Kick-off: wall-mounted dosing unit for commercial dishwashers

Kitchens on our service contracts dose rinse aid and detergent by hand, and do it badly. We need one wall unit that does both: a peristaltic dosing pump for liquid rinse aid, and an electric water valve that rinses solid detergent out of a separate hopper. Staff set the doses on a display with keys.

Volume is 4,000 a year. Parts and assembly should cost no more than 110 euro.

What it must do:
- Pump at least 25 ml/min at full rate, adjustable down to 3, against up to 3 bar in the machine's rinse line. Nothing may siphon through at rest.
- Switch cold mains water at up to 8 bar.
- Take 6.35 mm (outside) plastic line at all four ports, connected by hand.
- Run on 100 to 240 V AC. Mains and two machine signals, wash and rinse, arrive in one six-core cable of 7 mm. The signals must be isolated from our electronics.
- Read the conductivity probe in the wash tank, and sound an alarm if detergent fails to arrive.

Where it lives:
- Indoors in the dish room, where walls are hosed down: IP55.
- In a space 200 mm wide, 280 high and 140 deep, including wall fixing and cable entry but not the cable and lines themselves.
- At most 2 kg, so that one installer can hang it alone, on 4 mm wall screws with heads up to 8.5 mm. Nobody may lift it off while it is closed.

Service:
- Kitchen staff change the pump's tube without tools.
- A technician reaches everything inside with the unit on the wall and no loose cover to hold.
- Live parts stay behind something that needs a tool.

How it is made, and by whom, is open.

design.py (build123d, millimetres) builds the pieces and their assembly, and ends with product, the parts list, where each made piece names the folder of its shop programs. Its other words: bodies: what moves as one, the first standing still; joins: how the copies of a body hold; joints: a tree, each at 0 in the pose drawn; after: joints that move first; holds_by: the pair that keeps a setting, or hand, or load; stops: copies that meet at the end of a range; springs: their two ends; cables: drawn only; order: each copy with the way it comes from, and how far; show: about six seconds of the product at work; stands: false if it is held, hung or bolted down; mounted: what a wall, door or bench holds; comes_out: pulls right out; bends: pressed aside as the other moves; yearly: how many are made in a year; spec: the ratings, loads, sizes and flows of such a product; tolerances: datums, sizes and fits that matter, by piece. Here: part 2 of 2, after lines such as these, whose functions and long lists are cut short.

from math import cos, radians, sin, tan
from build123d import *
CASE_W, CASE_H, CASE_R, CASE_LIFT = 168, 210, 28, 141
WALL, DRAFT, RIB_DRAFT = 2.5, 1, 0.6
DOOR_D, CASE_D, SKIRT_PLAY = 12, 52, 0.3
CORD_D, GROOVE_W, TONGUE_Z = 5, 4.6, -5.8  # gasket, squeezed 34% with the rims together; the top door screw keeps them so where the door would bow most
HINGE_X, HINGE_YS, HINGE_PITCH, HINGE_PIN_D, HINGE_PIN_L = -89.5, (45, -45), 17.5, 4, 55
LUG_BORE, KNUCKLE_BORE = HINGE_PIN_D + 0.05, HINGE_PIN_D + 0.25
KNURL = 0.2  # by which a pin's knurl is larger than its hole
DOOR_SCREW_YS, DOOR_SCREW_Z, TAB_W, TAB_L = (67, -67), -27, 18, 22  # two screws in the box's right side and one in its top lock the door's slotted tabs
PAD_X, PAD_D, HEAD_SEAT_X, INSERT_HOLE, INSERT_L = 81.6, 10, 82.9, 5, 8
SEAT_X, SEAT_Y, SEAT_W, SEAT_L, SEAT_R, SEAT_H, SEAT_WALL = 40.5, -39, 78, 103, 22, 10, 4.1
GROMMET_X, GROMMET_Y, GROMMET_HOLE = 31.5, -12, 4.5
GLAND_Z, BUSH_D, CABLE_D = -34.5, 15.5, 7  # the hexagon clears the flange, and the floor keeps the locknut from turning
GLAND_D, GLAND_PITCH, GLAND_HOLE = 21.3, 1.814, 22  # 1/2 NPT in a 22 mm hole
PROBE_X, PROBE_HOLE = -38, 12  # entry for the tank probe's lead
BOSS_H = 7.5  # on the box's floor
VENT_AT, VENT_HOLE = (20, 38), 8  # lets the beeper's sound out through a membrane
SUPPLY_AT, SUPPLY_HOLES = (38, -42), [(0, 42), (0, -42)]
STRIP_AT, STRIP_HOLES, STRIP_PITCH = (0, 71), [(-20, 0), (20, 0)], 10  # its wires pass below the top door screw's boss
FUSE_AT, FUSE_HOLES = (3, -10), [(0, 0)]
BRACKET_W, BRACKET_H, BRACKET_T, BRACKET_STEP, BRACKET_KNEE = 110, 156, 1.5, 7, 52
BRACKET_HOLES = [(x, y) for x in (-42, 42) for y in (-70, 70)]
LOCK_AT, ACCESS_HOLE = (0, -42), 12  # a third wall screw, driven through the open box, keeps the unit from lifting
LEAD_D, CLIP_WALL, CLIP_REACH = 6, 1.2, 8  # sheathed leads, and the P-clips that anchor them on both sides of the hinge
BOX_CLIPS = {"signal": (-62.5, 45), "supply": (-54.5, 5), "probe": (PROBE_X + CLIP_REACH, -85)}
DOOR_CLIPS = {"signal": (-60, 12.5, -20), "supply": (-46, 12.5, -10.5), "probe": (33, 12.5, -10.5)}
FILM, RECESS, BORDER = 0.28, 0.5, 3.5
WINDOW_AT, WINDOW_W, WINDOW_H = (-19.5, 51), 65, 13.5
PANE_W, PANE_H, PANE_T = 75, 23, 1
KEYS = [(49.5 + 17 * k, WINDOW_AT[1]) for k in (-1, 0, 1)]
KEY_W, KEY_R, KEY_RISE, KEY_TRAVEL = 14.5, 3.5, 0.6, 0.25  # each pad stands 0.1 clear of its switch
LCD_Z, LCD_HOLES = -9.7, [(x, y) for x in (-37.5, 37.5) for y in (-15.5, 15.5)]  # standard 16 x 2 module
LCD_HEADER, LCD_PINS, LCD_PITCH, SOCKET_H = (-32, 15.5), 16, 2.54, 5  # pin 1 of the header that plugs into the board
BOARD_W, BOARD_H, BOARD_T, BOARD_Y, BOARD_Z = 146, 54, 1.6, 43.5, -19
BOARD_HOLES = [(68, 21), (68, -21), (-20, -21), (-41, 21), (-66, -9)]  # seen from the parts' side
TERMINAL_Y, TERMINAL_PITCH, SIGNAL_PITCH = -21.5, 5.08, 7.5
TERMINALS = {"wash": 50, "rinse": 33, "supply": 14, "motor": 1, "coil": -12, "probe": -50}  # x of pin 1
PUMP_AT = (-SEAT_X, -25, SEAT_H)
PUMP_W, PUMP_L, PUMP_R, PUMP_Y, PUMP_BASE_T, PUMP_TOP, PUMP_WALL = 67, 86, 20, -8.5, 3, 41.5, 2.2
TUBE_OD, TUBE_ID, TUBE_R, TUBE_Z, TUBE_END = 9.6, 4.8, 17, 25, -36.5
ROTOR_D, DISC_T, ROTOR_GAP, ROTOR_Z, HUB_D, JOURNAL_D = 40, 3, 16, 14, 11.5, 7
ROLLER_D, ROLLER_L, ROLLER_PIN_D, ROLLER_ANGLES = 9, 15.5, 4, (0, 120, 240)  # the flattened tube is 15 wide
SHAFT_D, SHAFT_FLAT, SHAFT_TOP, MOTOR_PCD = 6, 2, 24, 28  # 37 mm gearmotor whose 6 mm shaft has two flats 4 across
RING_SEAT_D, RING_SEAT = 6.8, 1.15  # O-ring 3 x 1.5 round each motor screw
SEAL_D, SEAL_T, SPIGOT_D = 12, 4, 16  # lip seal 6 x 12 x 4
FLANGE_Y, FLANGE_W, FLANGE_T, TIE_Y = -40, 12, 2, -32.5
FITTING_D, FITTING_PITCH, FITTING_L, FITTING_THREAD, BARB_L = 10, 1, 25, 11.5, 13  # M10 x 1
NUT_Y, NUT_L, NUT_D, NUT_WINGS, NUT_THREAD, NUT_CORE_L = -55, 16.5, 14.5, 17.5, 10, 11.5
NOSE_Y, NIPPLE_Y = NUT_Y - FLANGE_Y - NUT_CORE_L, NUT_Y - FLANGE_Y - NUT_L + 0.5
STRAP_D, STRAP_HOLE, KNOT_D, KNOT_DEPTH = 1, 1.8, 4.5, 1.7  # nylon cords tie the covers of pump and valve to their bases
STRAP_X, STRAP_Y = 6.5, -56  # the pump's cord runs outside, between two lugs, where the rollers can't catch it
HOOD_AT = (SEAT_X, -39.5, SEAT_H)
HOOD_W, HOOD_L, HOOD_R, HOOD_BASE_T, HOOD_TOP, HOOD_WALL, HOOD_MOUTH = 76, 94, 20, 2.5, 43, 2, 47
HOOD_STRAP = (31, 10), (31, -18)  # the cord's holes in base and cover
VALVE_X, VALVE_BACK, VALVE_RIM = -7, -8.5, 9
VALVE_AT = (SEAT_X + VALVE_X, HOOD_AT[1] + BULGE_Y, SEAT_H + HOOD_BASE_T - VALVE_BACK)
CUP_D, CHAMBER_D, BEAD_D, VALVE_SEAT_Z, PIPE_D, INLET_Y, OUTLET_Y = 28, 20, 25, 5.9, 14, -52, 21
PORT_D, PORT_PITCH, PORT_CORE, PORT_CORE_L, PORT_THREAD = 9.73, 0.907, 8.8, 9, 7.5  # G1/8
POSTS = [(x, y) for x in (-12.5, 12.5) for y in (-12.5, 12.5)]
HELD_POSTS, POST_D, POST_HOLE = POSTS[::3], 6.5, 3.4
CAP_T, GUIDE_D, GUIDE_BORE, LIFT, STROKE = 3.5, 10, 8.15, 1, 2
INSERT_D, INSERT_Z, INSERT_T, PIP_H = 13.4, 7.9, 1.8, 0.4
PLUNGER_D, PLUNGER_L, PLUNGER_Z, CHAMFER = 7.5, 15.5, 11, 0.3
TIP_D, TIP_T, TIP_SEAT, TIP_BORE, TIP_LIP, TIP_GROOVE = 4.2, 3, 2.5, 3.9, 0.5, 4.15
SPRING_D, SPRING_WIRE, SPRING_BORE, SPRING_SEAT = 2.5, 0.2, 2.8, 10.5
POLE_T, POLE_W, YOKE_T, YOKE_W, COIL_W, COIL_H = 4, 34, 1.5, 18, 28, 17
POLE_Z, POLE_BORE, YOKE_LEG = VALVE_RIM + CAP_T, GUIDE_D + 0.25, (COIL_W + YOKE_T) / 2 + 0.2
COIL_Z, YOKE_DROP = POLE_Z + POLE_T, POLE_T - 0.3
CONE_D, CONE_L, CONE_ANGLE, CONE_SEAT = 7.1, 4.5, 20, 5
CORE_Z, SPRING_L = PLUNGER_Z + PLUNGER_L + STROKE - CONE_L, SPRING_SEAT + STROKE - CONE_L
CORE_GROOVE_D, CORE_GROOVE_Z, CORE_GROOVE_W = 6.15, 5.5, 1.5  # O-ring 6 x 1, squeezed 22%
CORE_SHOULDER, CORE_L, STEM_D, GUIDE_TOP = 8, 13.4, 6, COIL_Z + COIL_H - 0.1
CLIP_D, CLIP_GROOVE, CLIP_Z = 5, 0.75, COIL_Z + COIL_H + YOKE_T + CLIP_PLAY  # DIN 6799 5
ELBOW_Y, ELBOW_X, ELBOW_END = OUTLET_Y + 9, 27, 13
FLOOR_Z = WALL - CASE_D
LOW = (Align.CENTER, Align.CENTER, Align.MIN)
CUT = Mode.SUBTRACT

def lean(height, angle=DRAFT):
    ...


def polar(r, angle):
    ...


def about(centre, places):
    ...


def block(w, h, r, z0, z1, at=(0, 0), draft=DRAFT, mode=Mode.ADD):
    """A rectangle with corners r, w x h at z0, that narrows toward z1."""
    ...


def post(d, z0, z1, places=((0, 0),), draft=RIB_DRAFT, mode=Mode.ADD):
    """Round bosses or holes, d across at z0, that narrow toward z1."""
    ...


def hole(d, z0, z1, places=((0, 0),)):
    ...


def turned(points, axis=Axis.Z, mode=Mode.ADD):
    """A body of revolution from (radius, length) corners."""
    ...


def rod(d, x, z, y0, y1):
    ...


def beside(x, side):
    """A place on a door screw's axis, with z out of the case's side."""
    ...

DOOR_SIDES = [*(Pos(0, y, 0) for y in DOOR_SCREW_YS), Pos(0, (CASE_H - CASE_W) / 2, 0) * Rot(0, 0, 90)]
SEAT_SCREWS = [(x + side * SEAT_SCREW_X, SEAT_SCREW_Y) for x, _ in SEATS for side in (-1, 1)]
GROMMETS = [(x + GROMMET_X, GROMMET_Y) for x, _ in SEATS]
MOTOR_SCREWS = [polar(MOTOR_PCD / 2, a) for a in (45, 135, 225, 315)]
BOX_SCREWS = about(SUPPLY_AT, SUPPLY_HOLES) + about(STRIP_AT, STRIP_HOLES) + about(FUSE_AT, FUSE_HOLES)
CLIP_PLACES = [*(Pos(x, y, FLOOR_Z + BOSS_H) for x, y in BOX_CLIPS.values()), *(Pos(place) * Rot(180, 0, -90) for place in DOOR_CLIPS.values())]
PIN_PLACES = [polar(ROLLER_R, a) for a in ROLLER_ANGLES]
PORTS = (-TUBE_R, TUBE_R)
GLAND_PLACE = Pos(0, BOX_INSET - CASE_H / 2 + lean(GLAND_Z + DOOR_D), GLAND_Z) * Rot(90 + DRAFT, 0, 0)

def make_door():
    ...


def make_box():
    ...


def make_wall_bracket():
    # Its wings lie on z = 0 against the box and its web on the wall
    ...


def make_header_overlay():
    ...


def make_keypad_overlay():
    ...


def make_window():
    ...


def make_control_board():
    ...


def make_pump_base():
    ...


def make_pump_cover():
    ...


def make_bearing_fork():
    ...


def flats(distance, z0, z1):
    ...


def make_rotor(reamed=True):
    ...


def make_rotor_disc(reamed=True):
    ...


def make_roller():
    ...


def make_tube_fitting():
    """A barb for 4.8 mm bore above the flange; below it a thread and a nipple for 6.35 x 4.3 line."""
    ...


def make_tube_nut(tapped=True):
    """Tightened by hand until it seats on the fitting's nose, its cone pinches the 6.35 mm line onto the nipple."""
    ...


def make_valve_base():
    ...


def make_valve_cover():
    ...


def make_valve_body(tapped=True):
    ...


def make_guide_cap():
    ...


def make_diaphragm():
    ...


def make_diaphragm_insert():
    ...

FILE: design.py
def make_plunger():
    with BuildPart() as plunger:
        post(PLUNGER_D, 0, PLUNGER_L, draft=0)
        chamfer(plunger.edges().group_by(Axis.Z)[0], CHAMFER)
        # A groove behind a lip holds the rubber tip
        hole(TIP_BORE, 0, TIP_SEAT)
        hole(TIP_GROOVE, TIP_LIP, TIP_SEAT)
        hole(SPRING_BORE, PLUNGER_L, PLUNGER_L - SPRING_SEAT)
        hole(TIP_BORE, PLUNGER_L, PLUNGER_L - CONE_SEAT)
        post(CONE_D, PLUNGER_L, PLUNGER_L - CONE_SEAT, draft=CONE_ANGLE, mode=CUT)
    return plunger.part


def core_cone():
    """The radius of the core's tip, and the height at which its cone reaches the full diameter."""
    tip = CONE_D / 2 - lean(CONE_L, CONE_ANGLE)
    return tip, (PLUNGER_D / 2 - tip) / lean(1, CONE_ANGLE)

def make_core():
    r, stem, (tip, full) = PLUNGER_D / 2, STEM_D / 2, core_cone()
    with BuildPart() as core:
        with BuildSketch(Plane.XZ):
            Polygon((0, 0), (tip, 0), (r, full), (r, CORE_SHOULDER), (stem, CORE_SHOULDER), (stem, CORE_L - CHAMFER), (stem - CHAMFER, CORE_L),
                    (0, CORE_L), align=None)
            for d, z, width in ((CORE_GROOVE_D, CORE_GROOVE_Z, CORE_GROOVE_W), (CLIP_D, CLIP_Z - CORE_Z, CLIP_GROOVE)):
                with Locations((d / 2, z)):
                    Rectangle(r, width, align=Align.MIN, mode=CUT)
        revolve()
    return core.part


def make_plunger_tip():
    return ring(TIP_D, 0, TIP_T)


def make_plunger_spring():
    return ring(SPRING_D, SPRING_D - 2 * SPRING_WIRE, SPRING_L)


def make_pole_plate():
    # It holds the guide cap down, and a notch on each side takes a leg of the yoke
    with BuildPart() as plate:
        block(POLE_W, POLE_W, 3, 0, POLE_T, draft=0)
        for side in (-1, 1):
            block(6, YOKE_W + 0.4, 0, 0, POLE_T, (side * (YOKE_LEG - YOKE_T / 2 + 2.9), 0), 0, CUT)
        hole(POLE_BORE, 0, POLE_T)
        hole(POST_HOLE, 0, POLE_T, POSTS)
    return plate.part


def make_yoke():
    # One clip holds it and the coil, so the coil is changed with the water chamber shut
    t, leg = YOKE_T, YOKE_LEG
    with BuildPart() as yoke:
        with BuildSketch(Plane.XZ):
            with BuildLine() as middle:
                FilletPolyline((-leg, -YOKE_DROP), (-leg, COIL_H + t / 2), (leg, COIL_H + t / 2), (leg, -YOKE_DROP), radius=1.5 * t)
            trace(middle.line, t)
        extrude(amount=YOKE_W / 2, both=True)
        hole(STEM_D + 0.2, COIL_H, COIL_H + t)
    return yoke.part


# Bought parts

def ring(outer, inner, length):
    with BuildPart() as part:
        post(outer, 0, length, draft=0)
        if inner:
            hole(inner, 0, length)
    return part.part


def hexagon(across, z0, z1):
    with BuildSketch(Plane.XY.offset(z0)) as flats:
        RegularPolygon(across / 2, 6, major_radius=False)
    extrude(flats.sketch, z1 - z0)


def make_tapping_screw(d, length):
    head, high = 1.9 * d, 0.83 * d
    with BuildPart() as screw:
        turned([(0, -length), (0.1 * d, -length), (d / 2, 0.8 * d - length), (d / 2, 0), (head / 2, 0),
                (head / 2, 0.58 * high), (0.34 * head, high), (0, high)])
        for w, h in ((d, 0.25 * d), (0.25 * d, d)):
            block(w, h, 0, high, 0.4 * high, draft=5, mode=CUT)
    return screw.part


def make_core_clip():
    with BuildPart() as clip:
        post(11, 0, 0.7, draft=0)
        hole(CLIP_D, 0, 0.7)
        block(6, 4.1, 0, 0, 0.7, (3, 0), 0, CUT)
    return clip.part


def make_cable_clip():
    """Its screw's hole is at the origin, and the lead runs along y."""
    r = LEAD_D / 2 + CLIP_WALL
    with BuildPart() as clip:
        block(CLIP_REACH + 4, 9, 0, 0, 2 * CLIP_WALL, (2 - CLIP_REACH / 2, 0), 0)
        add(rod(2 * r, -CLIP_REACH, r, -4.5, 4.5))
        add(rod(LEAD_D, -CLIP_REACH, r, -4.5, 4.5), mode=CUT)
        hole(3.2, 0, 2 * CLIP_WALL)
    return clip.part


def make_knurled_pin(d, length, seat, bands):
    """Each band has sixteen straight ridges."""
    with BuildPart() as pin:
        post(d, 0, length, draft=0)
        for z0, z1 in bands:
            with BuildSketch(Plane.XY.offset(z0)):
                Polygon(*[polar((seat + KNURL * (-1) ** k) / 2, k * 360 / 32) for k in range(32)], align=None)
            extrude(amount=z1 - z0)
    return pin.part


def make_o_ring(bore, cord):
    with BuildPart() as seal:
        Torus((bore + cord) / 2, cord / 2)
    return seal.part


def make_motor_screw():
    with BuildPart() as screw:
        turned([(0, -10), (1.5, -10), (1.5, -1.86), (3.36, 0), (0, 0)])
    return screw.part


def make_door_screw():
    with BuildPart() as screw:
        turned([(0, -8), (2, -8), (2, 0), (3.8, 0), (3.8, 0.35), (3.1, 1.3), (1.6, 2.2), (0, 2.2)])
        with BuildSketch(Plane.XY.offset(2.2)):
            RegularPolygon(1.25, 6, major_radius=False)
        extrude(amount=-1.4, mode=CUT)
    return screw.part


def make_insert():
    with BuildPart() as insert:
        post(INSERT_HOLE, 0, -INSERT_L, draft=0)
        hole(4, 0, -INSERT_L)
    return insert.part


def make_gasket():
    inset = WALL + GROOVE_W / 2 + 0.05
    with BuildSketch() as line:
        RectangleRounded(CASE_W - 2 * inset, CASE_H - 2 * inset, CASE_R - inset)
    with BuildPart() as cord:
        with BuildSketch(Plane(line.wire() @ 0, z_dir=line.wire() % 0)):
            Circle(CORD_D / 2)
        sweep(path=line.wire())
    return cord.part


def make_grommet(seat, bore):
    with BuildPart() as grommet:
        r = seat / 2 + 0.1
        turned([(bore / 2, 1.2), (r + 1.2, 1.2), (r + 1.2, 0), (r, 0), (r, -WALL), (r + 0.8, -WALL), (r, -WALL - 1.5), (bore / 2, -WALL - 1.5)])
    return grommet.part


def make_gland():
    with BuildPart() as gland:
        turned([(0, -10), (GLAND_D / 2, -10), (GLAND_D / 2, 0), (14, 0), (14, 6.5), (16.7, 6.5), (16.7, 31), (0, 31)])
        fillet(gland.edges().group_by(Axis.Z)[-1], 7)
        hexagon(33, 0, 5)
        with PolarLocations(16.3, 6):
            with Locations((0, 0, 6.5)):
                Box(2, 5, 17, align=LOW)
        hole(14, -10, 10)
        hole(BUSH_D - 1.2, 10, 31)
    return gland.part


def make_locknut():
    with BuildPart() as nut:
        hexagon(27, 0, 6)
        hole(GLAND_D, 0, 6)
    return nut.part


def header_pins(width, z0, z1, mode):
    with Locations(*[(LCD_HEADER[0] + k * LCD_PITCH, LCD_HEADER[1], z0) for k in range(LCD_PINS)]):
        Box(width, width, z1 - z0, align=LOW, mode=mode)


def header_strip(z0, z1):
    block(LCD_PINS * LCD_PITCH, 2.5, 0, z0, z1, (LCD_HEADER[0] + (LCD_PINS - 1) / 2 * LCD_PITCH, LCD_HEADER[1]), 0)

def make_display():
    with BuildPart() as display:
        block(80, 36, 0, 0, -1.6, draft=0)
        block(71, 24, 0, 0, 7, draft=0)
        header_strip(-1.6, -4.1)
        header_pins(0.64, -8.1, -4.1, Mode.ADD)
        hole(2.5, 0, -1.6, LCD_HOLES)
    return display.part


def make_display_socket():
    with BuildPart() as socket:
        header_strip(0, SOCKET_H)
        header_pins(0.62, 0.6, SOCKET_H, CUT)
    return socket.part


def make_switch_body():
    with BuildPart() as body:
        block(6, 6, 0, 0, 3.5, draft=0)
        hole(3.6, 3.5, 2 - KEY_TRAVEL)
    return body.part


def make_power_supply():
    with BuildPart() as supply:
        block(39.5, 91, 2, 0, 2, draft=0)
        block(39.5, 54, 2, 0, 28.5, draft=0)
        for y in (-32, 32):
            block(16, 10, 0, 0, 14, (0, y), 0)
        hole(3.4, 0, 2, SUPPLY_HOLES)
    return supply.part

def make_terminal_strip():
    with BuildPart() as strip:
        block(6 * STRIP_PITCH, 18, 0, 0, 2, draft=0)
        with GridLocations(STRIP_PITCH, 0, 6, 1):
            Box(4.2, 18, 14, align=LOW)
        hole(3.2, 0, 2, STRIP_HOLES)
    return strip.part


def make_fuse_holder():
    with BuildPart() as holder:
        block(11, 30, 1, 0, 14, draft=0)
        block(7, 22, 0, 2, 14, draft=0, mode=CUT)
        hole(3.2, 0, 2)
    return holder.part


def make_gearmotor():
    with BuildPart() as motor:
        turned([(0, -51), (16.5, -51), (16.5, -26.5), (18.5, -26.5), (18.5, 0), (4.5, 0), (4.5, 1.4), (0, 1.4)])
        for y in (-12, 12):
            block(2.8, 0.5, 0, -51, -54, (0, y), 0)
        hole(SHAFT_D + 0.06, 1.4, -8)
        hole(3, 0, -6, MOTOR_SCREWS)
    return motor.part


def make_motor_shaft():
    with BuildPart() as shaft:
        post(SHAFT_D, -WALL - 8, SHAFT_TOP, draft=0)
        chamfer(shaft.edges().group_by(Axis.Z)[-1], 0.4)
        flats(SHAFT_FLAT, ROTOR_Z - 0.3, SHAFT_TOP)
    return shaft.part


def make_squeeze_tube():
    # Drawn round where the rollers flatten it and the barbs widen it
    with BuildPart() as tube:
        with BuildLine():
            Line((-TUBE_R, TUBE_END), (-TUBE_R, 0))
            ThreePointArc((-TUBE_R, 0), (0, TUBE_R), (TUBE_R, 0))
            Line((TUBE_R, 0), (TUBE_R, TUBE_END))
        with BuildSketch(Plane((-TUBE_R, TUBE_END, 0), z_dir=(0, 1, 0))):
            Circle(TUBE_OD / 2)
            Circle(TUBE_ID / 2, mode=CUT)
        sweep()
    return tube.part


def make_tie():
    with BuildPart() as tie:
        post(TUBE_OD + 1.2, -1.25, 1.25, draft=0)
        block(3.6, 4, 0.5, -2, 2, (TUBE_OD / 2 + 1.8, 0), 0)
        hole(TUBE_OD - 0.6, -2, 2)
    return tie.part


def make_coil():
    with BuildPart() as coil:
        block(COIL_W, COIL_W, 12.5, 0, COIL_H, draft=0)
        chamfer(coil.edges().group_by(Axis.Z)[-1], 1.2)
        block(16, 10, 1, 0.5, 7, (0, 13), 0)
        hole(GUIDE_D + 0.2, 0, COIL_H)
    return coil.part


def make_strainer():
    with BuildPart() as strainer:
        turned([(3.2, 0), (PORT_CORE / 2, 0), (PORT_CORE / 2, 2), (3, 2), (2.4, 14), (0, 14), (0, 13.4), (1.9, 13.4), (2.5, 1.8)])
        block(7, 1, 0, 0, 2, draft=0)
        for w, h in ((8, 2), (2, 8)):
            block(w, h, 0, 3.5, 12.5, draft=0, mode=CUT)
    return strainer.part


def make_inlet_fitting():
    with BuildPart() as fitting:
        turned([(0, -6), (PORT_D / 2, -6), (PORT_D / 2, 0), (8, 0), (8, 10.5), (7.2, 10.5), (7.2, 13), (4.2, 13), (4.2, 14.5), (5.3, 14.5), (5.3, 16), (0, 16)])
        hexagon(16, 0, 8)
        hole(6.35, 16, 2)
        hole(5, 2, -6)
    return fitting.part


def make_swivel_elbow():
    rise = ELBOW_Y - OUTLET_Y
    with BuildPart() as elbow:
        turned([(0, -6), (PORT_D / 2, -6), (PORT_D / 2, 0), (6, 0), (6, rise), (0, rise)])
        hexagon(14, 0, 2.5)
        with Locations(Pos(0, 0, rise) * Rot(0, 90, 0)):
            Sphere(6.2)
            Cylinder(6.5, 16, align=LOW)
            Cylinder(5.3, 18.5, align=LOW)
            Cylinder(2.4, 18.5, align=LOW, mode=CUT)
            with Locations((0, 0, 6)):
                Cylinder(6.35 / 2, 12.5, align=LOW, mode=CUT)
        hole(5, -6, rise + 2.4)
    return elbow.part


def make_stem_elbow():
    drop = ELBOW_Y - ELBOW_END
    with BuildPart() as elbow:
        Sphere(6.2)
        post(13, 0, 2.5 - drop, draft=0)
        post(10.6, 0, -drop, draft=0)
        with Locations(Rot(0, -90, 0)):
            Cylinder(6.35 / 2 + 0.02, ELBOW_X - 6, align=LOW)
            Cylinder(2.1, ELBOW_X - 6, align=LOW, mode=CUT)
        hole(4.8, 2.1, -drop)
        hole(6.35, -5, -drop)
    return elbow.part


FRONT = Pos(0, 0, CASE_LIFT) * Rot(90, 0, 0)
PUMP, HOOD, VALVE = (FRONT * Pos(*place) for place in (PUMP_AT, HOOD_AT, VALVE_AT))
BOARD = FRONT * Pos(0, BOARD_Y, BOARD_Z) * Rot(0, 180, 0)
FLIP, UPWARD, DOWNWARD = Rot(0, 180, 0), Rot(-90, 0, 0), Rot(90, 0, 0)
SHELF_Z = FLOOR_Z + BOSS_H

if __name__ == "__main__":
    seat_screw, short_screw, post_screw = make_tapping_screw(3.5, 13), make_tapping_screw(2.9, 9.5), make_tapping_screw(2.9, 16)
    bracket_screw, display_screw, mount_screw = make_tapping_screw(3.5, 9.5), make_tapping_screw(2.2, 6.5), make_tapping_screw(2.9, 13)
    motor_screw, door_screw, switch, roller = make_motor_screw(), make_door_screw(), make_switch_body(), make_roller()
    fitting, nut, tie, cable_clip = make_tube_fitting(), make_tube_nut(), make_tie(), make_cable_clip()
    hinge_pin = make_knurled_pin(HINGE_PIN_D, HINGE_PIN_L, LUG_BORE, [(HINGE_PIN_L - 3.5, HINGE_PIN_L)])
    roller_pin = make_knurled_pin(ROLLER_PIN_D, ROTOR_GAP + 2 * DISC_T, ROLLER_PIN_D, [(z, z + DISC_T) for z in (0, ROTOR_GAP + DISC_T)])
    assembly = Compound(children=[
        FRONT * make_box(),  # Box-1
        FRONT * Pos(0, 0, -CASE_D) * FLIP * make_wall_bracket(),  # Wall bracket-1
        *[FRONT * Pos(x, y, -CASE_D - BRACKET_T) * FLIP * bracket_screw for x, y in BRACKET_HOLES],  # Bracket screw
        FRONT * Pos(*SUPPLY_AT, SHELF_Z) * make_power_supply(),  # Power supply-1
        FRONT * Pos(*STRIP_AT, SHELF_Z) * make_terminal_strip(),  # Terminal strip-1
        FRONT * Pos(*FUSE_AT, SHELF_Z) * make_fuse_holder(),  # Fuse holder-1
        *[FRONT * Pos(x, y, SHELF_Z + 2) * short_screw for x, y in BOX_SCREWS],  # Box screw
        FRONT * GLAND_PLACE * make_gland(),  # Gland-1
        FRONT * GLAND_PLACE * Pos(0, 0, -WALL - 6) * make_locknut(),  # Locknut-1
        FRONT * GLAND_PLACE * Pos(0, 0, 12) * ring(BUSH_D, CABLE_D, 27),  # Cable bush-1
        FRONT * Pos(PROBE_X, 0, 0) * GLAND_PLACE * make_grommet(PROBE_HOLE, 0),  # Probe grommet-1
        FRONT * Pos(*VENT_AT, FLOOR_Z) * ring(VENT_HOLE + 6, 0, 0.3),  # Vent-1
        FRONT * Pos(*LOCK_AT, FLOOR_Z) * make_grommet(ACCESS_HOLE, 0),  # Access plug-1
        *[FRONT * place * cable_clip for place in CLIP_PLACES],  # Cable clip
        *[FRONT * place * Pos(0, 0, 2 * CLIP_WALL) * short_screw for place in CLIP_PLACES],  # Clip screw
        FRONT * make_door(),  # Door-1
        *[FRONT * Pos(HINGE_X, y, -DOOR_D) * way * Pos(0, 0, -HINGE_PIN_L / 2) * hinge_pin for y, way in zip(HINGE_YS, (UPWARD, DOWNWARD))],  # Hinge pin
        FRONT * Pos(0, 0, -WALL - CORD_D / 2) * make_gasket(),  # Gasket-1
        *[FRONT * beside(PAD_X, side) * make_insert() for side in DOOR_SIDES],  # Insert
        *[FRONT * beside(HEAD_SEAT_X, side) * door_screw for side in DOOR_SIDES],  # Door screw
        FRONT * Pos(0, 0, -RECESS) * make_header_overlay(),  # Header overlay-1
        FRONT * Pos(0, 0, -RECESS) * make_keypad_overlay(),  # Keypad overlay-1
        FRONT * Pos(*WINDOW_AT, -RECESS - PANE_T) * make_window(),  # Window-1
        FRONT * Pos(*WINDOW_AT, LCD_Z) * make_display(),  # Display-1
        *[FRONT * Pos(x, y, LCD_Z - 1.6) * FLIP * display_screw for x, y in about(WINDOW_AT, LCD_HOLES)],  # Display screw
        BOARD * make_control_board(),  # Control board-1
        FRONT * Pos(*WINDOW_AT, BOARD_Z) * make_display_socket(),  # Display socket-1
        *[BOARD * Pos(x, y, BOARD_T) * short_screw for x, y in BOARD_HOLES],  # Board screw
        *[FRONT * Pos(x, y, BOARD_Z) * switch for x, y in KEYS],  # Switch body
        *[FRONT * Pos(x, y, BOARD_Z + 2) * ring(3.5, 0, -BOARD_Z - 2) for x, y in KEYS],  # Switch stem
        FRONT * Pos(*GROMMETS[0], SEAT_H) * make_grommet(GROMMET_HOLE, 0),  # Blind grommet-1
        FRONT * Pos(*GROMMETS[1], SEAT_H) * make_grommet(GROMMET_HOLE, 3),  # Grommet-1
        PUMP * Pos(0, 0, PUMP_BASE_T - SEAL_T) * ring(SEAL_D + 0.2, SHAFT_D, SEAL_T),  # Shaft seal-1
        *[PUMP * Pos(x, y, RING_SEAT / 2 - WALL) * make_o_ring(3, 1.5) for x, y in MOTOR_SCREWS],  # Motor O-ring
        PUMP * Pos(0, 0, -WALL) * make_gearmotor(),  # Gearmotor-1
        PUMP * make_motor_shaft(),  # Motor shaft-1
        PUMP * make_pump_base(),  # Pump base-1
        *[PUMP * Pos(x, y, PUMP_BASE_T - 0.09) * motor_screw for x, y in MOTOR_SCREWS],  # Motor screw
        *[FRONT * Pos(x, y, SEAT_H + (PUMP_BASE_T if x < 0 else HOOD_BASE_T + 0.8)) * seat_screw for x, y in SEAT_SCREWS],  # Seat screw
        *[FRONT * Pos(x, y, SEAT_H + HOOD_BASE_T) * ring(9, 4.3, 0.8) for x, y in SEAT_SCREWS[2:]],  # Washer
        PUMP * Pos(0, 0, ROTOR_Z) * make_rotor(),  # Rotor-1
        *[PUMP * Pos(x, y, ROTOR_Z) * roller_pin for x, y in PIN_PLACES],  # Roller pin
        *[PUMP * Pos(x, y, TUBE_Z) * roller for x, y in PIN_PLACES],  # Roller
        PUMP * Pos(0, 0, ROTOR_Z + DISC_T + ROTOR_GAP) * make_rotor_disc(),  # Rotor disc-1
        PUMP * Pos(0, 0, TUBE_Z) * make_squeeze_tube(),  # Squeeze tube-1
        *[PUMP * Pos(x, FLANGE_Y, TUBE_Z) * fitting for x in PORTS],  # Tube fitting
        *[PUMP * Pos(x, TIE_Y, TUBE_Z) * UPWARD * Rot(0, 0, a) * tie for x, a in zip(PORTS, (90, -55))],  # Tie
        *[PUMP * Pos(x, NUT_Y, TUBE_Z) * UPWARD * nut for x in PORTS],  # Tube nut
        PUMP * make_bearing_fork(),  # Bearing fork-1
        PUMP * make_pump_cover(),  # Pump cover-1
        HOOD * make_valve_base(),  # Valve base-1
        VALVE * make_valve_body(),  # Valve body-1
        VALVE * make_diaphragm(),  # Diaphragm-1
        VALVE * make_diaphragm_insert(),  # Diaphragm insert-1
        VALVE * Pos(0, 0, PLUNGER_Z) * make_plunger(),  # Plunger-1
        VALVE * Pos(0, 0, PLUNGER_Z + TIP_SEAT - TIP_T) * make_plunger_tip(),  # Plunger tip-1
        VALVE * Pos(0, 0, PLUNGER_Z + PLUNGER_L - SPRING_SEAT) * make_plunger_spring(),  # Plunger spring-1
        VALVE * make_guide_cap(),  # Guide cap-1
        VALVE * Pos(0, 0, CORE_Z) * make_core(),  # Core-1
        VALVE * Pos(0, 0, CORE_Z + CORE_GROOVE_Z + CORE_GROOVE_W / 2) * make_o_ring(6, 1),  # Core O-ring-1
        VALVE * Pos(0, 0, POLE_Z) * make_pole_plate(),  # Pole plate-1
        *[VALVE * Pos(x, y, COIL_Z) * post_screw for x, y in POSTS],  # Cap screw
        VALVE * Pos(0, 0, COIL_Z) * make_coil(),  # Coil-1
        VALVE * Pos(0, 0, COIL_Z) * make_yoke(),  # Yoke-1
        VALVE * Pos(0, 0, CLIP_Z) * make_core_clip(),  # Core clip-1
        *[VALVE * Pos(x, y, VALVE_BACK - HOOD_BASE_T - WALL) * FLIP * ring(7, 3.2, 0.5) for x, y in HELD_POSTS],  # Valve washer
        *[VALVE * Pos(x, y, VALVE_BACK - HOOD_BASE_T - WALL - 0.5) * FLIP * mount_screw for x, y in HELD_POSTS],  # Valve screw
        VALVE * Pos(0, INLET_Y + PORT_CORE_L, 0) * UPWARD * make_strainer(),  # Strainer-1
        VALVE * Pos(0, INLET_Y, 0) * DOWNWARD * make_inlet_fitting(),  # Inlet fitting-1
        VALVE * Pos(0, OUTLET_Y, 0) * UPWARD * make_swivel_elbow(),  # Swivel elbow-1
        VALVE * Pos(ELBOW_X, ELBOW_Y, 0) * UPWARD * make_stem_elbow(),  # Stem elbow-1
        HOOD * make_valve_cover(),  # Valve cover-1
    ])


def spot(x, y, z, origin=(0, 0, 0)):
    """A place as seen from the front, in the product's frame."""
    return [x + origin[0], -z - origin[2], CASE_LIFT + y + origin[1]]


def copies(name, count):
    return [f"{name}-{k + 1}" for k in range(count)]


def made(name, material, finish, **more):
    return {name: {"folder": name.lower().replace(" ", "_"), "material": material, "finish": finish, **more}}


def bought(name, sold_as, finish=None, material=None, **more):
    return {name: {"bought": sold_as, **({"finish": finish} if finish else {}), **({"material": material} if material else {}), **more}}


def thread(male, d, pitch, start, end):
    return {"male": male, "d": d, "pitch": pitch, "from": start, "to": end}


def put(names, way, travel=40):
    return {"put": names if isinstance(names, list) else [names], "from": way, "travel": travel}


def wire(colour, d, *through):
    return {"d": d, "finish": f"{colour} plastic", "through": [list(point) for point in through]}


def terminal(name, pin):
    pitch = SIGNAL_PITCH if name in ("wash", "rinse") else TERMINAL_PITCH
    return "door", spot(-TERMINALS[name] - pin * pitch, BOARD_Y + TERMINAL_Y - 1, BOARD_Z - BOARD_T - 3), UP


def pole(k, side, way):
    return "frame", spot((k - 2.5) * STRIP_PITCH, 9 * side, SHELF_Z + 6, (*STRIP_AT, 0)), way


def supply_pole(side, pin, way):
    return "frame", spot(8 * pin - 4, 32 * side, SHELF_Z + 14, (*SUPPLY_AT, 0)), way


def across_hinge(name, low):
    """A lead from its clip in the box, through a loop that hangs down to y = low for the open door, to its clip in the door."""
    (x, y), (dx, dy, dz), r = BOX_CLIPS[name], DOOR_CLIPS[name], LEAD_D / 2 + CLIP_WALL
    x -= CLIP_REACH
    return [*(("frame", spot(x, y + end, SHELF_Z + r), DOWN) for end in (5, -5)), ("frame", spot(x, low, (SHELF_Z + dz) / 2), OUT),
            *(("door", spot(dx + end, dy - CLIP_REACH, dz - r), RIGHT) for end in (-5, 5))]


def fuse_pole(side, way):
    return "frame", spot(0, 15 * side, SHELF_Z + 6, (*FUSE_AT, 0)), way


OUT, IN, UP, DOWN, LEFT, RIGHT = [0, -1, 0], [0, 1, 0], [0, 0, 1], [0, 0, -1], [-1, 0, 0], [1, 0, 0]
GREY, DARK, WHITE, BLACK = "#b9bab8 plastic", "#4b4c51 plastic", "#f1efea plastic", "black plastic"
PORT_STUD = [thread(True, PORT_D, PORT_PITCH, [0, 0, 0], [0, 0, -6])]
CORD_END = spot(-12, 42, -45)
CORES = ["orange", "violet", "yellow", "white", "blue", "brown"]
SIGNALS = [("wash", 1), ("wash", 0), ("rinse", 1), ("rinse", 0)]
SIGNAL_LEAD = [("frame", spot(-45, 80, -38), LEFT), *across_hinge("signal", -35), ("door", spot(-48, 4.5, -24), RIGHT)]
SUPPLY_LEAD = [("frame", spot(25, 10, -36), LEFT), ("frame", spot(-12, 12, -38), LEFT), ("frame", spot(-52, 20, -39), LEFT),
               *across_hinge("supply", -45), ("door", spot(-22, 4.5, -16), RIGHT)]

COIL_LEAD = [("door", spot(24, 24, 16, VALVE_AT), RIGHT), ("door", spot(*GROMMETS[1], SEAT_H + 4), IN), ("door", spot(*GROMMETS[1], 3), IN),
             ("door", spot(45, 8, -10), LEFT)]
MOTOR = "gearmotor 37 mm, 24 V DC 5 W, 20 rpm, 1.2 Nm, 6 mm double-D shaft, suppressed in its end cap (a choke, and 4.7 nF to the can, at each brush)"
LOOSENED, UNSCREWED = 4 * 360, 12 * 360

product = {
    "name": "Dishwasher dosing unit",
    "yearly": 4000,
    "pieces": {
        **made("Box", "ABS V0", GREY),
        **made("Door", "ABS V0", GREY),
        **made("Wall bracket", "stainless steel 304", "stainless steel"),
        **made("Header overlay", "PET", DARK),
        **made("Keypad overlay", "PET", DARK, flexible=True),
        **made("Window", "PC", "clear"),
        **made("Control board", "FR4", "green plastic"),
        **made("Pump base", "acetal (POM)", "#dcdedd plastic"),
        **made("Pump cover", "PC", "clear #2b7fcb plastic"),
        **made("Bearing fork", "PA6", WHITE),
        **made("Rotor", "acetal (POM)", "#b4b6b0 plastic"),
        **made("Rotor disc", "acetal (POM)", "#b4b6b0 plastic"),
        **made("Roller", "PA6", WHITE),

        **made("Tube fitting", "PP", WHITE, threads=[thread(True, FITTING_D, FITTING_PITCH, [0, -FITTING_L, 0], [0, FITTING_THREAD - FITTING_L, 0])]),
        **made("Tube nut", "PP", WHITE, threads=[thread(False, FITTING_D, FITTING_PITCH, [0, 0, 0], [0, 0, -NUT_THREAD])]),
        **made("Valve base", "ABS", GREY),
        **made("Valve cover", "PC", "clear #a00812 plastic"),
        **made("Valve body", "PA6-GF30", "#8c8c88 plastic",
               threads=[thread(False, PORT_D, PORT_PITCH, [0, y, 0], [0, y + way * PORT_THREAD, 0]) for y, way in ((INLET_Y, 1), (OUTLET_Y, -1))]),
        **made("Guide cap", "PA6-GF30", "#8c8c88 plastic"),
        **made("Diaphragm", "rubber EPDM", "black rubber"),
        **made("Diaphragm insert", "acetal (POM)", WHITE),
        # Plunger and core are of the free-cutting solenoid grade 430F
        **made("Plunger", "stainless steel 430", "stainless steel"),
        **made("Core", "stainless steel 430", "stainless steel"),
        **made("Plunger tip", "rubber EPDM", "black rubber"),
        **made("Plunger spring", "stainless steel 304", "stainless steel"),
        **made("Pole plate", "mild steel S235", "zinc steel"),
        **made("Yoke", "galvanised steel DX51D", "zinc steel"),
        **bought("Power supply", "encapsulated class II power supply, 100-240 V AC to 24 V DC 30 W, screw terminals", BLACK, "PBT-GF30 V0", grams=120),
        **bought("Terminal strip", "terminal strip, 6 poles, 250 V 10 A", WHITE, "PA6 V0", grams=20),
        **bought("Fuse holder", "covered fuse holder with fuse 5 x 20, T1A 250 V", BLACK, "PA6 V0", grams=5),
        **bought("Gland", "cable gland 1/2 NPT with face seal", BLACK, "PA6", grams=22,
                 threads=[thread(True, GLAND_D, GLAND_PITCH, [0, 0, 0], [0, 0, -10])]),
        **bought("Cable bush", "reducing bush 15.5 mm for 7 mm cable", "black rubber", "rubber EPDM"),
        **bought("Probe grommet", "membrane grommet for a 12 mm hole", "black rubber", "rubber EPDM"),
        **bought("Access plug", "blind grommet for a 12 mm hole", "black rubber", "rubber EPDM"),
        **bought("Cable clip", "nylon P-clip for 6 mm cable", WHITE, "PA6"),
        **bought("Vent", "self-adhesive acoustic vent membrane 14 mm, IP67", WHITE, "PET"),  # porous PTFE on a PET ring
        **bought("Locknut", "gland locknut 1/2 NPT", BLACK, "PA6", threads=[thread(False, GLAND_D, GLAND_PITCH, [0, 0, 0], [0, 0, 6])]),
        **bought("Gasket", "soft EPDM sponge cord 5 mm, spliced to a ring", "black rubber", "foam"),  # closed-cell with a skin, ASTM D1056 grade 2A1
        **bought("Display", "LCD module 16 x 2, 80 x 36, 5 V 0.1 W, with pin header", "#8d8a99 plastic", "FR4", grams=32),
        **bought("Display socket", "low-profile socket strip, 16 poles at 2.54 mm", BLACK, "PBT-GF30 V0"),
        **bought("Switch body", "tactile switch 6 x 6 x 19, 1.6 N", BLACK, "PA6"),
        **bought("Switch stem", "tactile switch 6 x 6 x 19, 1.6 N", BLACK, "PA6"),
        **bought("Grommet", "grommet 3 mm for a 4.5 mm hole", "black rubber", "rubber EPDM"),
        **bought("Blind grommet", "blind grommet for a 4.5 mm hole", "black rubber", "rubber EPDM"),
        **bought("Shaft seal", "rotary lip seal 6 x 12 x 4", "black rubber", "rubber NBR"),
        **bought("Gearmotor", MOTOR, "zinc steel", "steel", grams=170,
                 threads=[thread(False, 3, 0.5, [x, y, 0], [x, y, -6]) for x, y in MOTOR_SCREWS]),
        **bought("Motor shaft", MOTOR, "stainless steel", "stainless steel 420"),
        **bought("Squeeze tube", "peristaltic pressure tube 4.8 x 2.4 wall, TPV (EPDM/PP) 64 Shore A, 3 bar, greased", "#55524f rubber", "TPE", tube=TUBE_OD),
        **bought("Tie", "cable tie 2.5 mm", WHITE, "PA6"),
        **bought("Coil", "encapsulated solenoid coil 24 V DC 5 W, continuous duty, class F, 10 mm bore, moulded-in leads", BLACK, "PBT-GF30", grams=45),
        **bought("Strainer", "push-in mesh strainer 8.8 mm", WHITE, "PP"),
        **bought("Inlet fitting", "push-fit connector G1/8 with face seal for 6.35 mm line", WHITE, "acetal (POM)", threads=PORT_STUD),
        **bought("Swivel elbow", "push-fit swivel elbow G1/8 with face seal for 6.35 mm line", WHITE, "acetal (POM)", threads=PORT_STUD),
        **bought("Stem elbow", "push-fit stem elbow for 6.35 mm line", WHITE, "acetal (POM)"),
        **bought("Insert", "INSERT M4x8"),
        **bought("Valve washer", "NYLON M3"),  # seals the door under the head of a screw that mounts the valve
        **bought("Motor O-ring", "ORING 3x1.5", material="rubber EPDM"),
        **bought("Core O-ring", "ORING 6x1", material="rubber EPDM"),
        # The motor's and the door's screws have a locking patch on their threads
        **{name: {"bought": size, "material": "stainless steel 304", "finish": "stainless steel"} for name, size in {
            "Hinge pin": "hinge pin 4 x 55, knurled at one end", "Roller pin": "pin 4 x 22, knurled at both ends",
            "Door screw": "ISO7380 M4x8", "Motor screw": "ISO10642 M3x10", "Core clip": "DIN6799 5", "Clip screw": "TAPPING 2.9x9.5",
            "Washer": "ISO7089 M4", "Seat screw": "TAPPING 3.5x13", "Bracket screw": "TAPPING 3.5x9.5", "Box screw": "TAPPING 2.9x9.5",
            "Board screw": "TAPPING 2.9x9.5", "Display screw": "TAPPING 2.2x6.5", "Cap screw": "TAPPING 2.9x16", "Valve screw": "TAPPING 2.9x13"}.items()},
    },
    "bodies": {
        "frame": ["Box-1"],
        "door": ["Door-1", "Gasket-1", "Header overlay-1", "Keypad overlay-1", "Window-1", "Display-1", "Control board-1", "Blind grommet-1", "Grommet-1",
                 "Shaft seal-1", "Gearmotor-1", "Pump base-1", "Squeeze tube-1", "Bearing fork-1", "Pump cover-1", "Valve base-1", "Valve body-1",
                 "Plunger spring-1", "Guide cap-1", "Pole plate-1", "Coil-1", "Yoke-1", "Strainer-1", "Inlet fitting-1", "Swivel elbow-1",
                 "Stem elbow-1", "Valve cover-1", "Core-1", "Core O-ring-1", "Core clip-1", "Display socket-1",
                 *copies("Cable clip", 6)[3:], *copies("Clip screw", 6)[3:],
                 *(copy for name, count in {"Hinge pin": 2, "Display screw": 4, "Board screw": 5, "Switch body": 3, "Motor screw": 4,
                                            "Motor O-ring": 4, "Seat screw": 4, "Washer": 2, "Tube fitting": 2, "Tie": 2, "Tube nut": 2,
                                            "Cap screw": 4, "Valve washer": 2, "Valve screw": 2}.items() for copy in copies(name, count))],
        "rotor": ["Motor shaft-1", "Rotor-1", "Rotor disc-1", *copies("Roller pin", 3)],
        **{f"roller {k}": [f"Roller-{k}"] for k in (1, 2, 3)},
        **{f"key {k}": [f"Switch stem-{k}"] for k in (1, 2, 3)},
        **{f"door screw {k}": [f"Door screw-{k}"] for k in (1, 2, 3)},
        "plunger": ["Plunger-1", "Plunger tip-1"],
        "diaphragm": ["Diaphragm-1", "Diaphragm insert-1"],
    },
    "joins": [
        # Inserts are set in hot, and grommets sit by their grooves
        *([name, "Door-1", "press"] for name in ["Gasket-1", "Shaft seal-1", "Grommet-1", "Blind grommet-1", *copies("Hinge pin", 2)]),
        *([name, "Box-1", "press"] for name in ["Probe grommet-1", "Access plug-1", *copies("Insert", 3)]),
        *([name, "Door-1", "glue"] for name in ("Header overlay-1", "Keypad overlay-1", "Window-1")),
        *([name, "Control board-1", "solder"] for name in ["Display socket-1", *copies("Switch body", 3)]),
        ["Keypad overlay-1", "Window-1", "glue"],
        ["Vent-1", "Box-1", "glue"],
        ["Cable bush-1", "Gland-1", "press"],  # the gland's cap squeezes it
        ["Display-1", "Display socket-1", "press"],
        ["Bearing fork-1", "Pump base-1", "press"],
        *([pin, disc, "press"] for pin in copies("Roller pin", 3) for disc in ("Rotor-1", "Rotor disc-1")),
        *([name, "Squeeze tube-1", "clamp"] for name in copies("Tie", 2)),
        *([name, "Squeeze tube-1", "press"] for name in copies("Tube fitting", 2)),
        ["Pump cover-1", "Pump base-1", "snap"],
        ["Valve cover-1", "Valve base-1", "snap"],
        ["Diaphragm insert-1", "Diaphragm-1", "press"],
        ["Plunger tip-1", "Plunger-1", "press"],
        ["Strainer-1", "Valve body-1", "press"],
        ["Stem elbow-1", "Swivel elbow-1", "press"],  # held by the push-fit's collet and sealed by its O-ring
    ],
    "joints": [
        *({"name": f"door screw {k + 1}", "type": "screw", "on": "frame", "moves": f"door screw {k + 1}", "at": spot(x, y, DOOR_SCREW_Z), "axis": way,
           "pitch": 0.7, "range": [0, UNSCREWED], "comes_out": True}
          for k, (x, y, way) in enumerate([*((PAD_X, y, RIGHT) for y in DOOR_SCREW_YS), (0, PAD_X + (CASE_H - CASE_W) / 2, UP)])),
        {"name": "door", "type": "hinge", "on": "frame", "moves": "door", "at": spot(HINGE_X, 0, -DOOR_D), "axis": DOWN, "range": [0, 165],
         "after": {"door screw 1": LOOSENED, "door screw 2": LOOSENED, "door screw 3": LOOSENED}, "holds_by": "hand"},
        # The rotor is keyed by the shaft's flats and floats 0.5 under the fork
        {"name": "pump", "type": "hinge", "on": "door", "moves": "rotor", "at": spot(*PUMP_AT), "axis": IN},
        *({"name": f"roller {k + 1}", "type": "hinge", "on": "rotor", "moves": f"roller {k + 1}", "at": spot(x, y, TUBE_Z, PUMP_AT), "axis": IN}
          for k, (x, y) in enumerate(PIN_PLACES)),
        *({"name": f"key {k + 1}", "type": "slide", "on": "door", "moves": f"key {k + 1}", "at": spot(x, y, 0), "axis": IN, "range": [0, KEY_TRAVEL]}
          for k, (x, y) in enumerate(KEYS)),
        # The coil's field draws the plunger to the core, and the spring returns it
        {"name": "plunger", "type": "slide", "on": "door", "moves": "plunger", "at": spot(0, 0, PLUNGER_Z, VALVE_AT), "axis": OUT, "range": [0, STROKE]},
        # The diaphragm's rim stays clamped, and only its middle lifts
        {"name": "diaphragm", "type": "slide", "on": "door", "moves": "diaphragm", "at": spot(0, 0, INSERT_Z, VALVE_AT), "axis": OUT, "range": [0, LIFT],
         "after": {"plunger": STROKE}, "holds_by": "load"},
    ],
    "stops": [{"joint": "door", "at": 0, "between": ["Door-1", "Box-1"]},
              {"joint": "plunger", "at": STROKE, "between": ["Plunger-1", "Core-1"]},
              {"joint": "diaphragm", "at": LIFT, "between": ["Diaphragm insert-1", "Guide cap-1"]}],
    "bends": [["Diaphragm-1", "Guide cap-1"]],
    "springs": [{"copy": "Plunger spring-1", "from": ["plunger", spot(0, 0, PLUNGER_Z + PLUNGER_L - SPRING_SEAT, VALVE_AT)],
                 "to": ["door", spot(0, 0, CORE_Z, VALVE_AT)]}],
    # Mains and signal wires are double insulated and the supply is class II, so nothing is earthed.
    # The wall screws, the tank probe's lead, the four liquid lines and the rinse line's non-return valve are fitted on site
    "cables": [
        wire("#7d7d78", CABLE_D, ("frame", spot(2, -8 - CASE_LIFT, GLAND_Z), [-0.2, 0, 1]), ("frame", spot(0, -135, GLAND_Z + 0.6), UP),
             ("frame", spot(0, -92, GLAND_Z), UP), ("frame", spot(-14, -50, -45), UP), ("frame", CORD_END, UP)),
        *(wire(colour, 1.8, ("frame", CORD_END, UP), pole(k, -1, UP)) for k, colour in enumerate(CORES)),
        wire("brown", 2, pole(5, 1, UP), ("frame", spot(33, 72, -38), DOWN), fuse_pole(1, DOWN)),
        wire("brown", 2, fuse_pole(-1, DOWN), ("frame", spot(14, -40, -26), DOWN), ("frame", spot(14, -62, -24), [1, 0, -1]), supply_pole(-1, 0, IN)),
        wire("blue", 2, pole(4, 1, UP), ("frame", spot(36, 72, -34), DOWN), ("frame", spot(13, 15, -44), DOWN), ("frame", spot(13, -58, -30), DOWN),
             ("frame", spot(30, -74, -20), RIGHT), supply_pole(-1, 1, IN)),
        # The 24 V pair and the four signal cores cross the hinge in two sheaths; a core that comes loose is too short to reach the other circuit
        wire("black", LEAD_D, *SUPPLY_LEAD),
        *(wire(colour, 1.6, *ends) for pin, colour in enumerate(("red", "black"))
          for ends in ((supply_pole(1, pin, OUT), SUPPLY_LEAD[0]), (SUPPLY_LEAD[-1], terminal("supply", pin)))),
        wire("#7d7d78", LEAD_D, *SIGNAL_LEAD),
        *(wire(CORES[k], 1.8, *ends) for k, signal in enumerate(SIGNALS)
          for ends in ((pole(k, 1, UP), SIGNAL_LEAD[0]), (SIGNAL_LEAD[-1], terminal(*signal)))),
        *(wire(colour, 1.4, ("door", spot(0, 12 - 24 * pin, -WALL - 54, PUMP_AT), RIGHT), ("door", spot(23 + 2 * pin, 14, -46, PUMP_AT), UP),
               terminal("motor", pin)) for pin, colour in enumerate(("red", "black"))),
        # The coil's two cores share a round sheath, on which the grommet seals
        wire("black", 3.2, *COIL_LEAD),
        *(wire(colour, 1.1, ("door", spot(6 * pin - 3, 18, COIL_Z + 4, VALVE_AT), UP), COIL_LEAD[0])
          for pin, colour in enumerate(("red", "black"))),
        *(wire(colour, 1.1, COIL_LEAD[-1], terminal("coil", pin)) for pin, colour in enumerate(("red", "black"))),
        # Nylon cords, knotted at both ends, tie the covers of pump and valve to their bases
        wire("white", STRAP_D, ("door", spot(STRAP_X, STRAP_Y, 1.5, PUMP_AT), OUT), ("door", spot(0, -82, 8, PUMP_AT), LEFT),
             ("door", spot(-STRAP_X, STRAP_Y, 4, PUMP_AT), IN)),
        wire("white", STRAP_D, ("door", spot(*HOOD_STRAP[0], 1, HOOD_AT), OUT), ("door", spot(31, 3, 32, HOOD_AT), DOWN),
             ("door", spot(31, -7, 10, HOOD_AT), DOWN), ("door", spot(*HOOD_STRAP[1], HOOD_TOP, HOOD_AT), OUT)),
    ],
    "order": [
        put("Box-1", OUT), put("Vent-1", OUT, 60),
        put(["Power supply-1", "Terminal strip-1", "Fuse holder-1"], OUT, 60), put(copies("Box screw", 5), OUT, 60),
        put(copies("Cable clip", 3), OUT, 60), put(copies("Clip screw", 3), OUT, 60),
        put(["Gland-1", "Probe grommet-1"], DOWN), put("Locknut-1", UP, 12), put("Cable bush-1", DOWN), put(copies("Insert", 2), RIGHT), put("Insert-3", UP),
        put("Wall bracket-1", IN), put(copies("Bracket screw", 4), IN), put("Access plug-1", OUT, 60),
        {"group": "door", "steps": [
            put("Door-1", OUT),
            put("Gasket-1", IN), put(["Shaft seal-1", "Grommet-1", "Blind grommet-1", "Window-1"], OUT),
            put(["Header overlay-1", "Keypad overlay-1"], OUT),
            put("Display-1", IN), put(copies("Display screw", 4), IN),
            {"group": "board", "steps": [put("Control board-1", IN), put("Display socket-1", OUT),
                                         *(put([f"Switch body-{k}", f"Switch stem-{k}"], OUT) for k in (1, 2, 3))]},
            put("@board", IN), put(copies("Board screw", 5), IN), put(copies("Cable clip", 6)[3:], IN), put(copies("Clip screw", 6)[3:], IN),
            put(["Pump base-1", "Valve base-1"], OUT), put(copies("Washer", 2), OUT), put(copies("Seat screw", 4), OUT),
            put(copies("Motor O-ring", 4), IN), put(["Gearmotor-1", "Motor shaft-1"], IN), put(copies("Motor screw", 4), OUT),
            {"group": "rotor", "steps": [put("Rotor-1", OUT), put(copies("Roller pin", 3), OUT), put(copies("Roller", 3), OUT), put("Rotor disc-1", OUT)]},
            {"group": "tube", "steps": [put("Squeeze tube-1", OUT), put(copies("Tie", 2), DOWN), put(copies("Tube fitting", 2), DOWN)]},
            put("@rotor", OUT), put("Bearing fork-1", OUT), put("@tube", OUT), put("Pump cover-1", OUT, 50), put(copies("Tube nut", 2), DOWN),
            {"group": "valve", "steps": [
                put("Valve body-1", OUT), put("Diaphragm-1", OUT), put("Diaphragm insert-1", OUT),
                {"group": "plunger", "steps": [put("Plunger-1", OUT), put("Plunger tip-1", IN), put("Plunger spring-1", OUT)]},
                {"group": "core", "steps": [put("Core-1", OUT), put("Core O-ring-1", IN)]},
                {"group": "cap", "steps": [put("Guide cap-1", OUT), put("@core", IN)]},
                put("@plunger", OUT), put("@cap", OUT), put("Pole plate-1", OUT), put(copies("Cap screw", 4), OUT),
                put("Coil-1", OUT), put("Yoke-1", OUT), put("Core clip-1", LEFT),
                put("Strainer-1", DOWN), put("Inlet fitting-1", DOWN), put("Swivel elbow-1", UP), put("Stem elbow-1", RIGHT)]},
            put("@valve", OUT), put(copies("Valve washer", 2), IN), put(copies("Valve screw", 2), IN), put("Valve cover-1", OUT, 60)]},
        put("@door", OUT, 60), put("Hinge pin-1", UP, 70), put("Hinge pin-2", DOWN, 70),
        put(copies("Door screw", 2), RIGHT), put("Door screw-3", UP),
    ],
    "show": [
        {"move": {"key 1": KEY_TRAVEL}, "seconds": 0.2},
        {"move": {"pump": 480, **{f"roller {k}": -1920 for k in (1, 2, 3)}}, "seconds": 4, "steady": True},
        {"move": {"key 1": 0, "key 3": KEY_TRAVEL, "plunger": STROKE}, "seconds": 0.3},
        {"move": {"diaphragm": LIFT}, "seconds": 0.8},
        {"move": {"key 3": 0, "plunger": LIFT}, "seconds": 0.3},
        {"move": {"plunger": 0, "diaphragm": 0}, "seconds": 0.5},
    ],
    # The roller pins' holes are reamed with the disc seated on the rotor's journal, and the two stay a pair
    "tolerances": {"together": [["Rotor", "Rotor disc"]]},
    "stands": False,
    "mounted": ["Wall bracket-1"],
    "spec": {
        "size": [179.5, 123.5, 247], "volts": 230, "watts": 17, "ip": 55,
        "mates": [["Valve body-1", "G1/8"]],
        "loads": [{"in": "Valve body-1", "bar": 8}, {"in": "Tube fitting-2", "bar": 3}, {"joint": "pump", "newton_metres": 0.75}],
        "flows": [
            {"of": "water", "bar": 8, "in": spot(0, INLET_Y - 14, 0, VALVE_AT), "out": spot(ELBOW_X, ELBOW_END + 2, 0, VALVE_AT),
             "open": {"plunger": STROKE, "diaphragm": LIFT}, "shut": {"plunger": 0, "diaphragm": 0}},
            {"of": "rinse aid", "bar": 3, "in": spot(-TUBE_R, FLANGE_Y + NIPPLE_Y + 2, TUBE_Z, PUMP_AT),
             "out": spot(TUBE_R, FLANGE_Y + NIPPLE_Y + 2, TUBE_Z, PUMP_AT),
             "bore": 2.5}],
    },
}
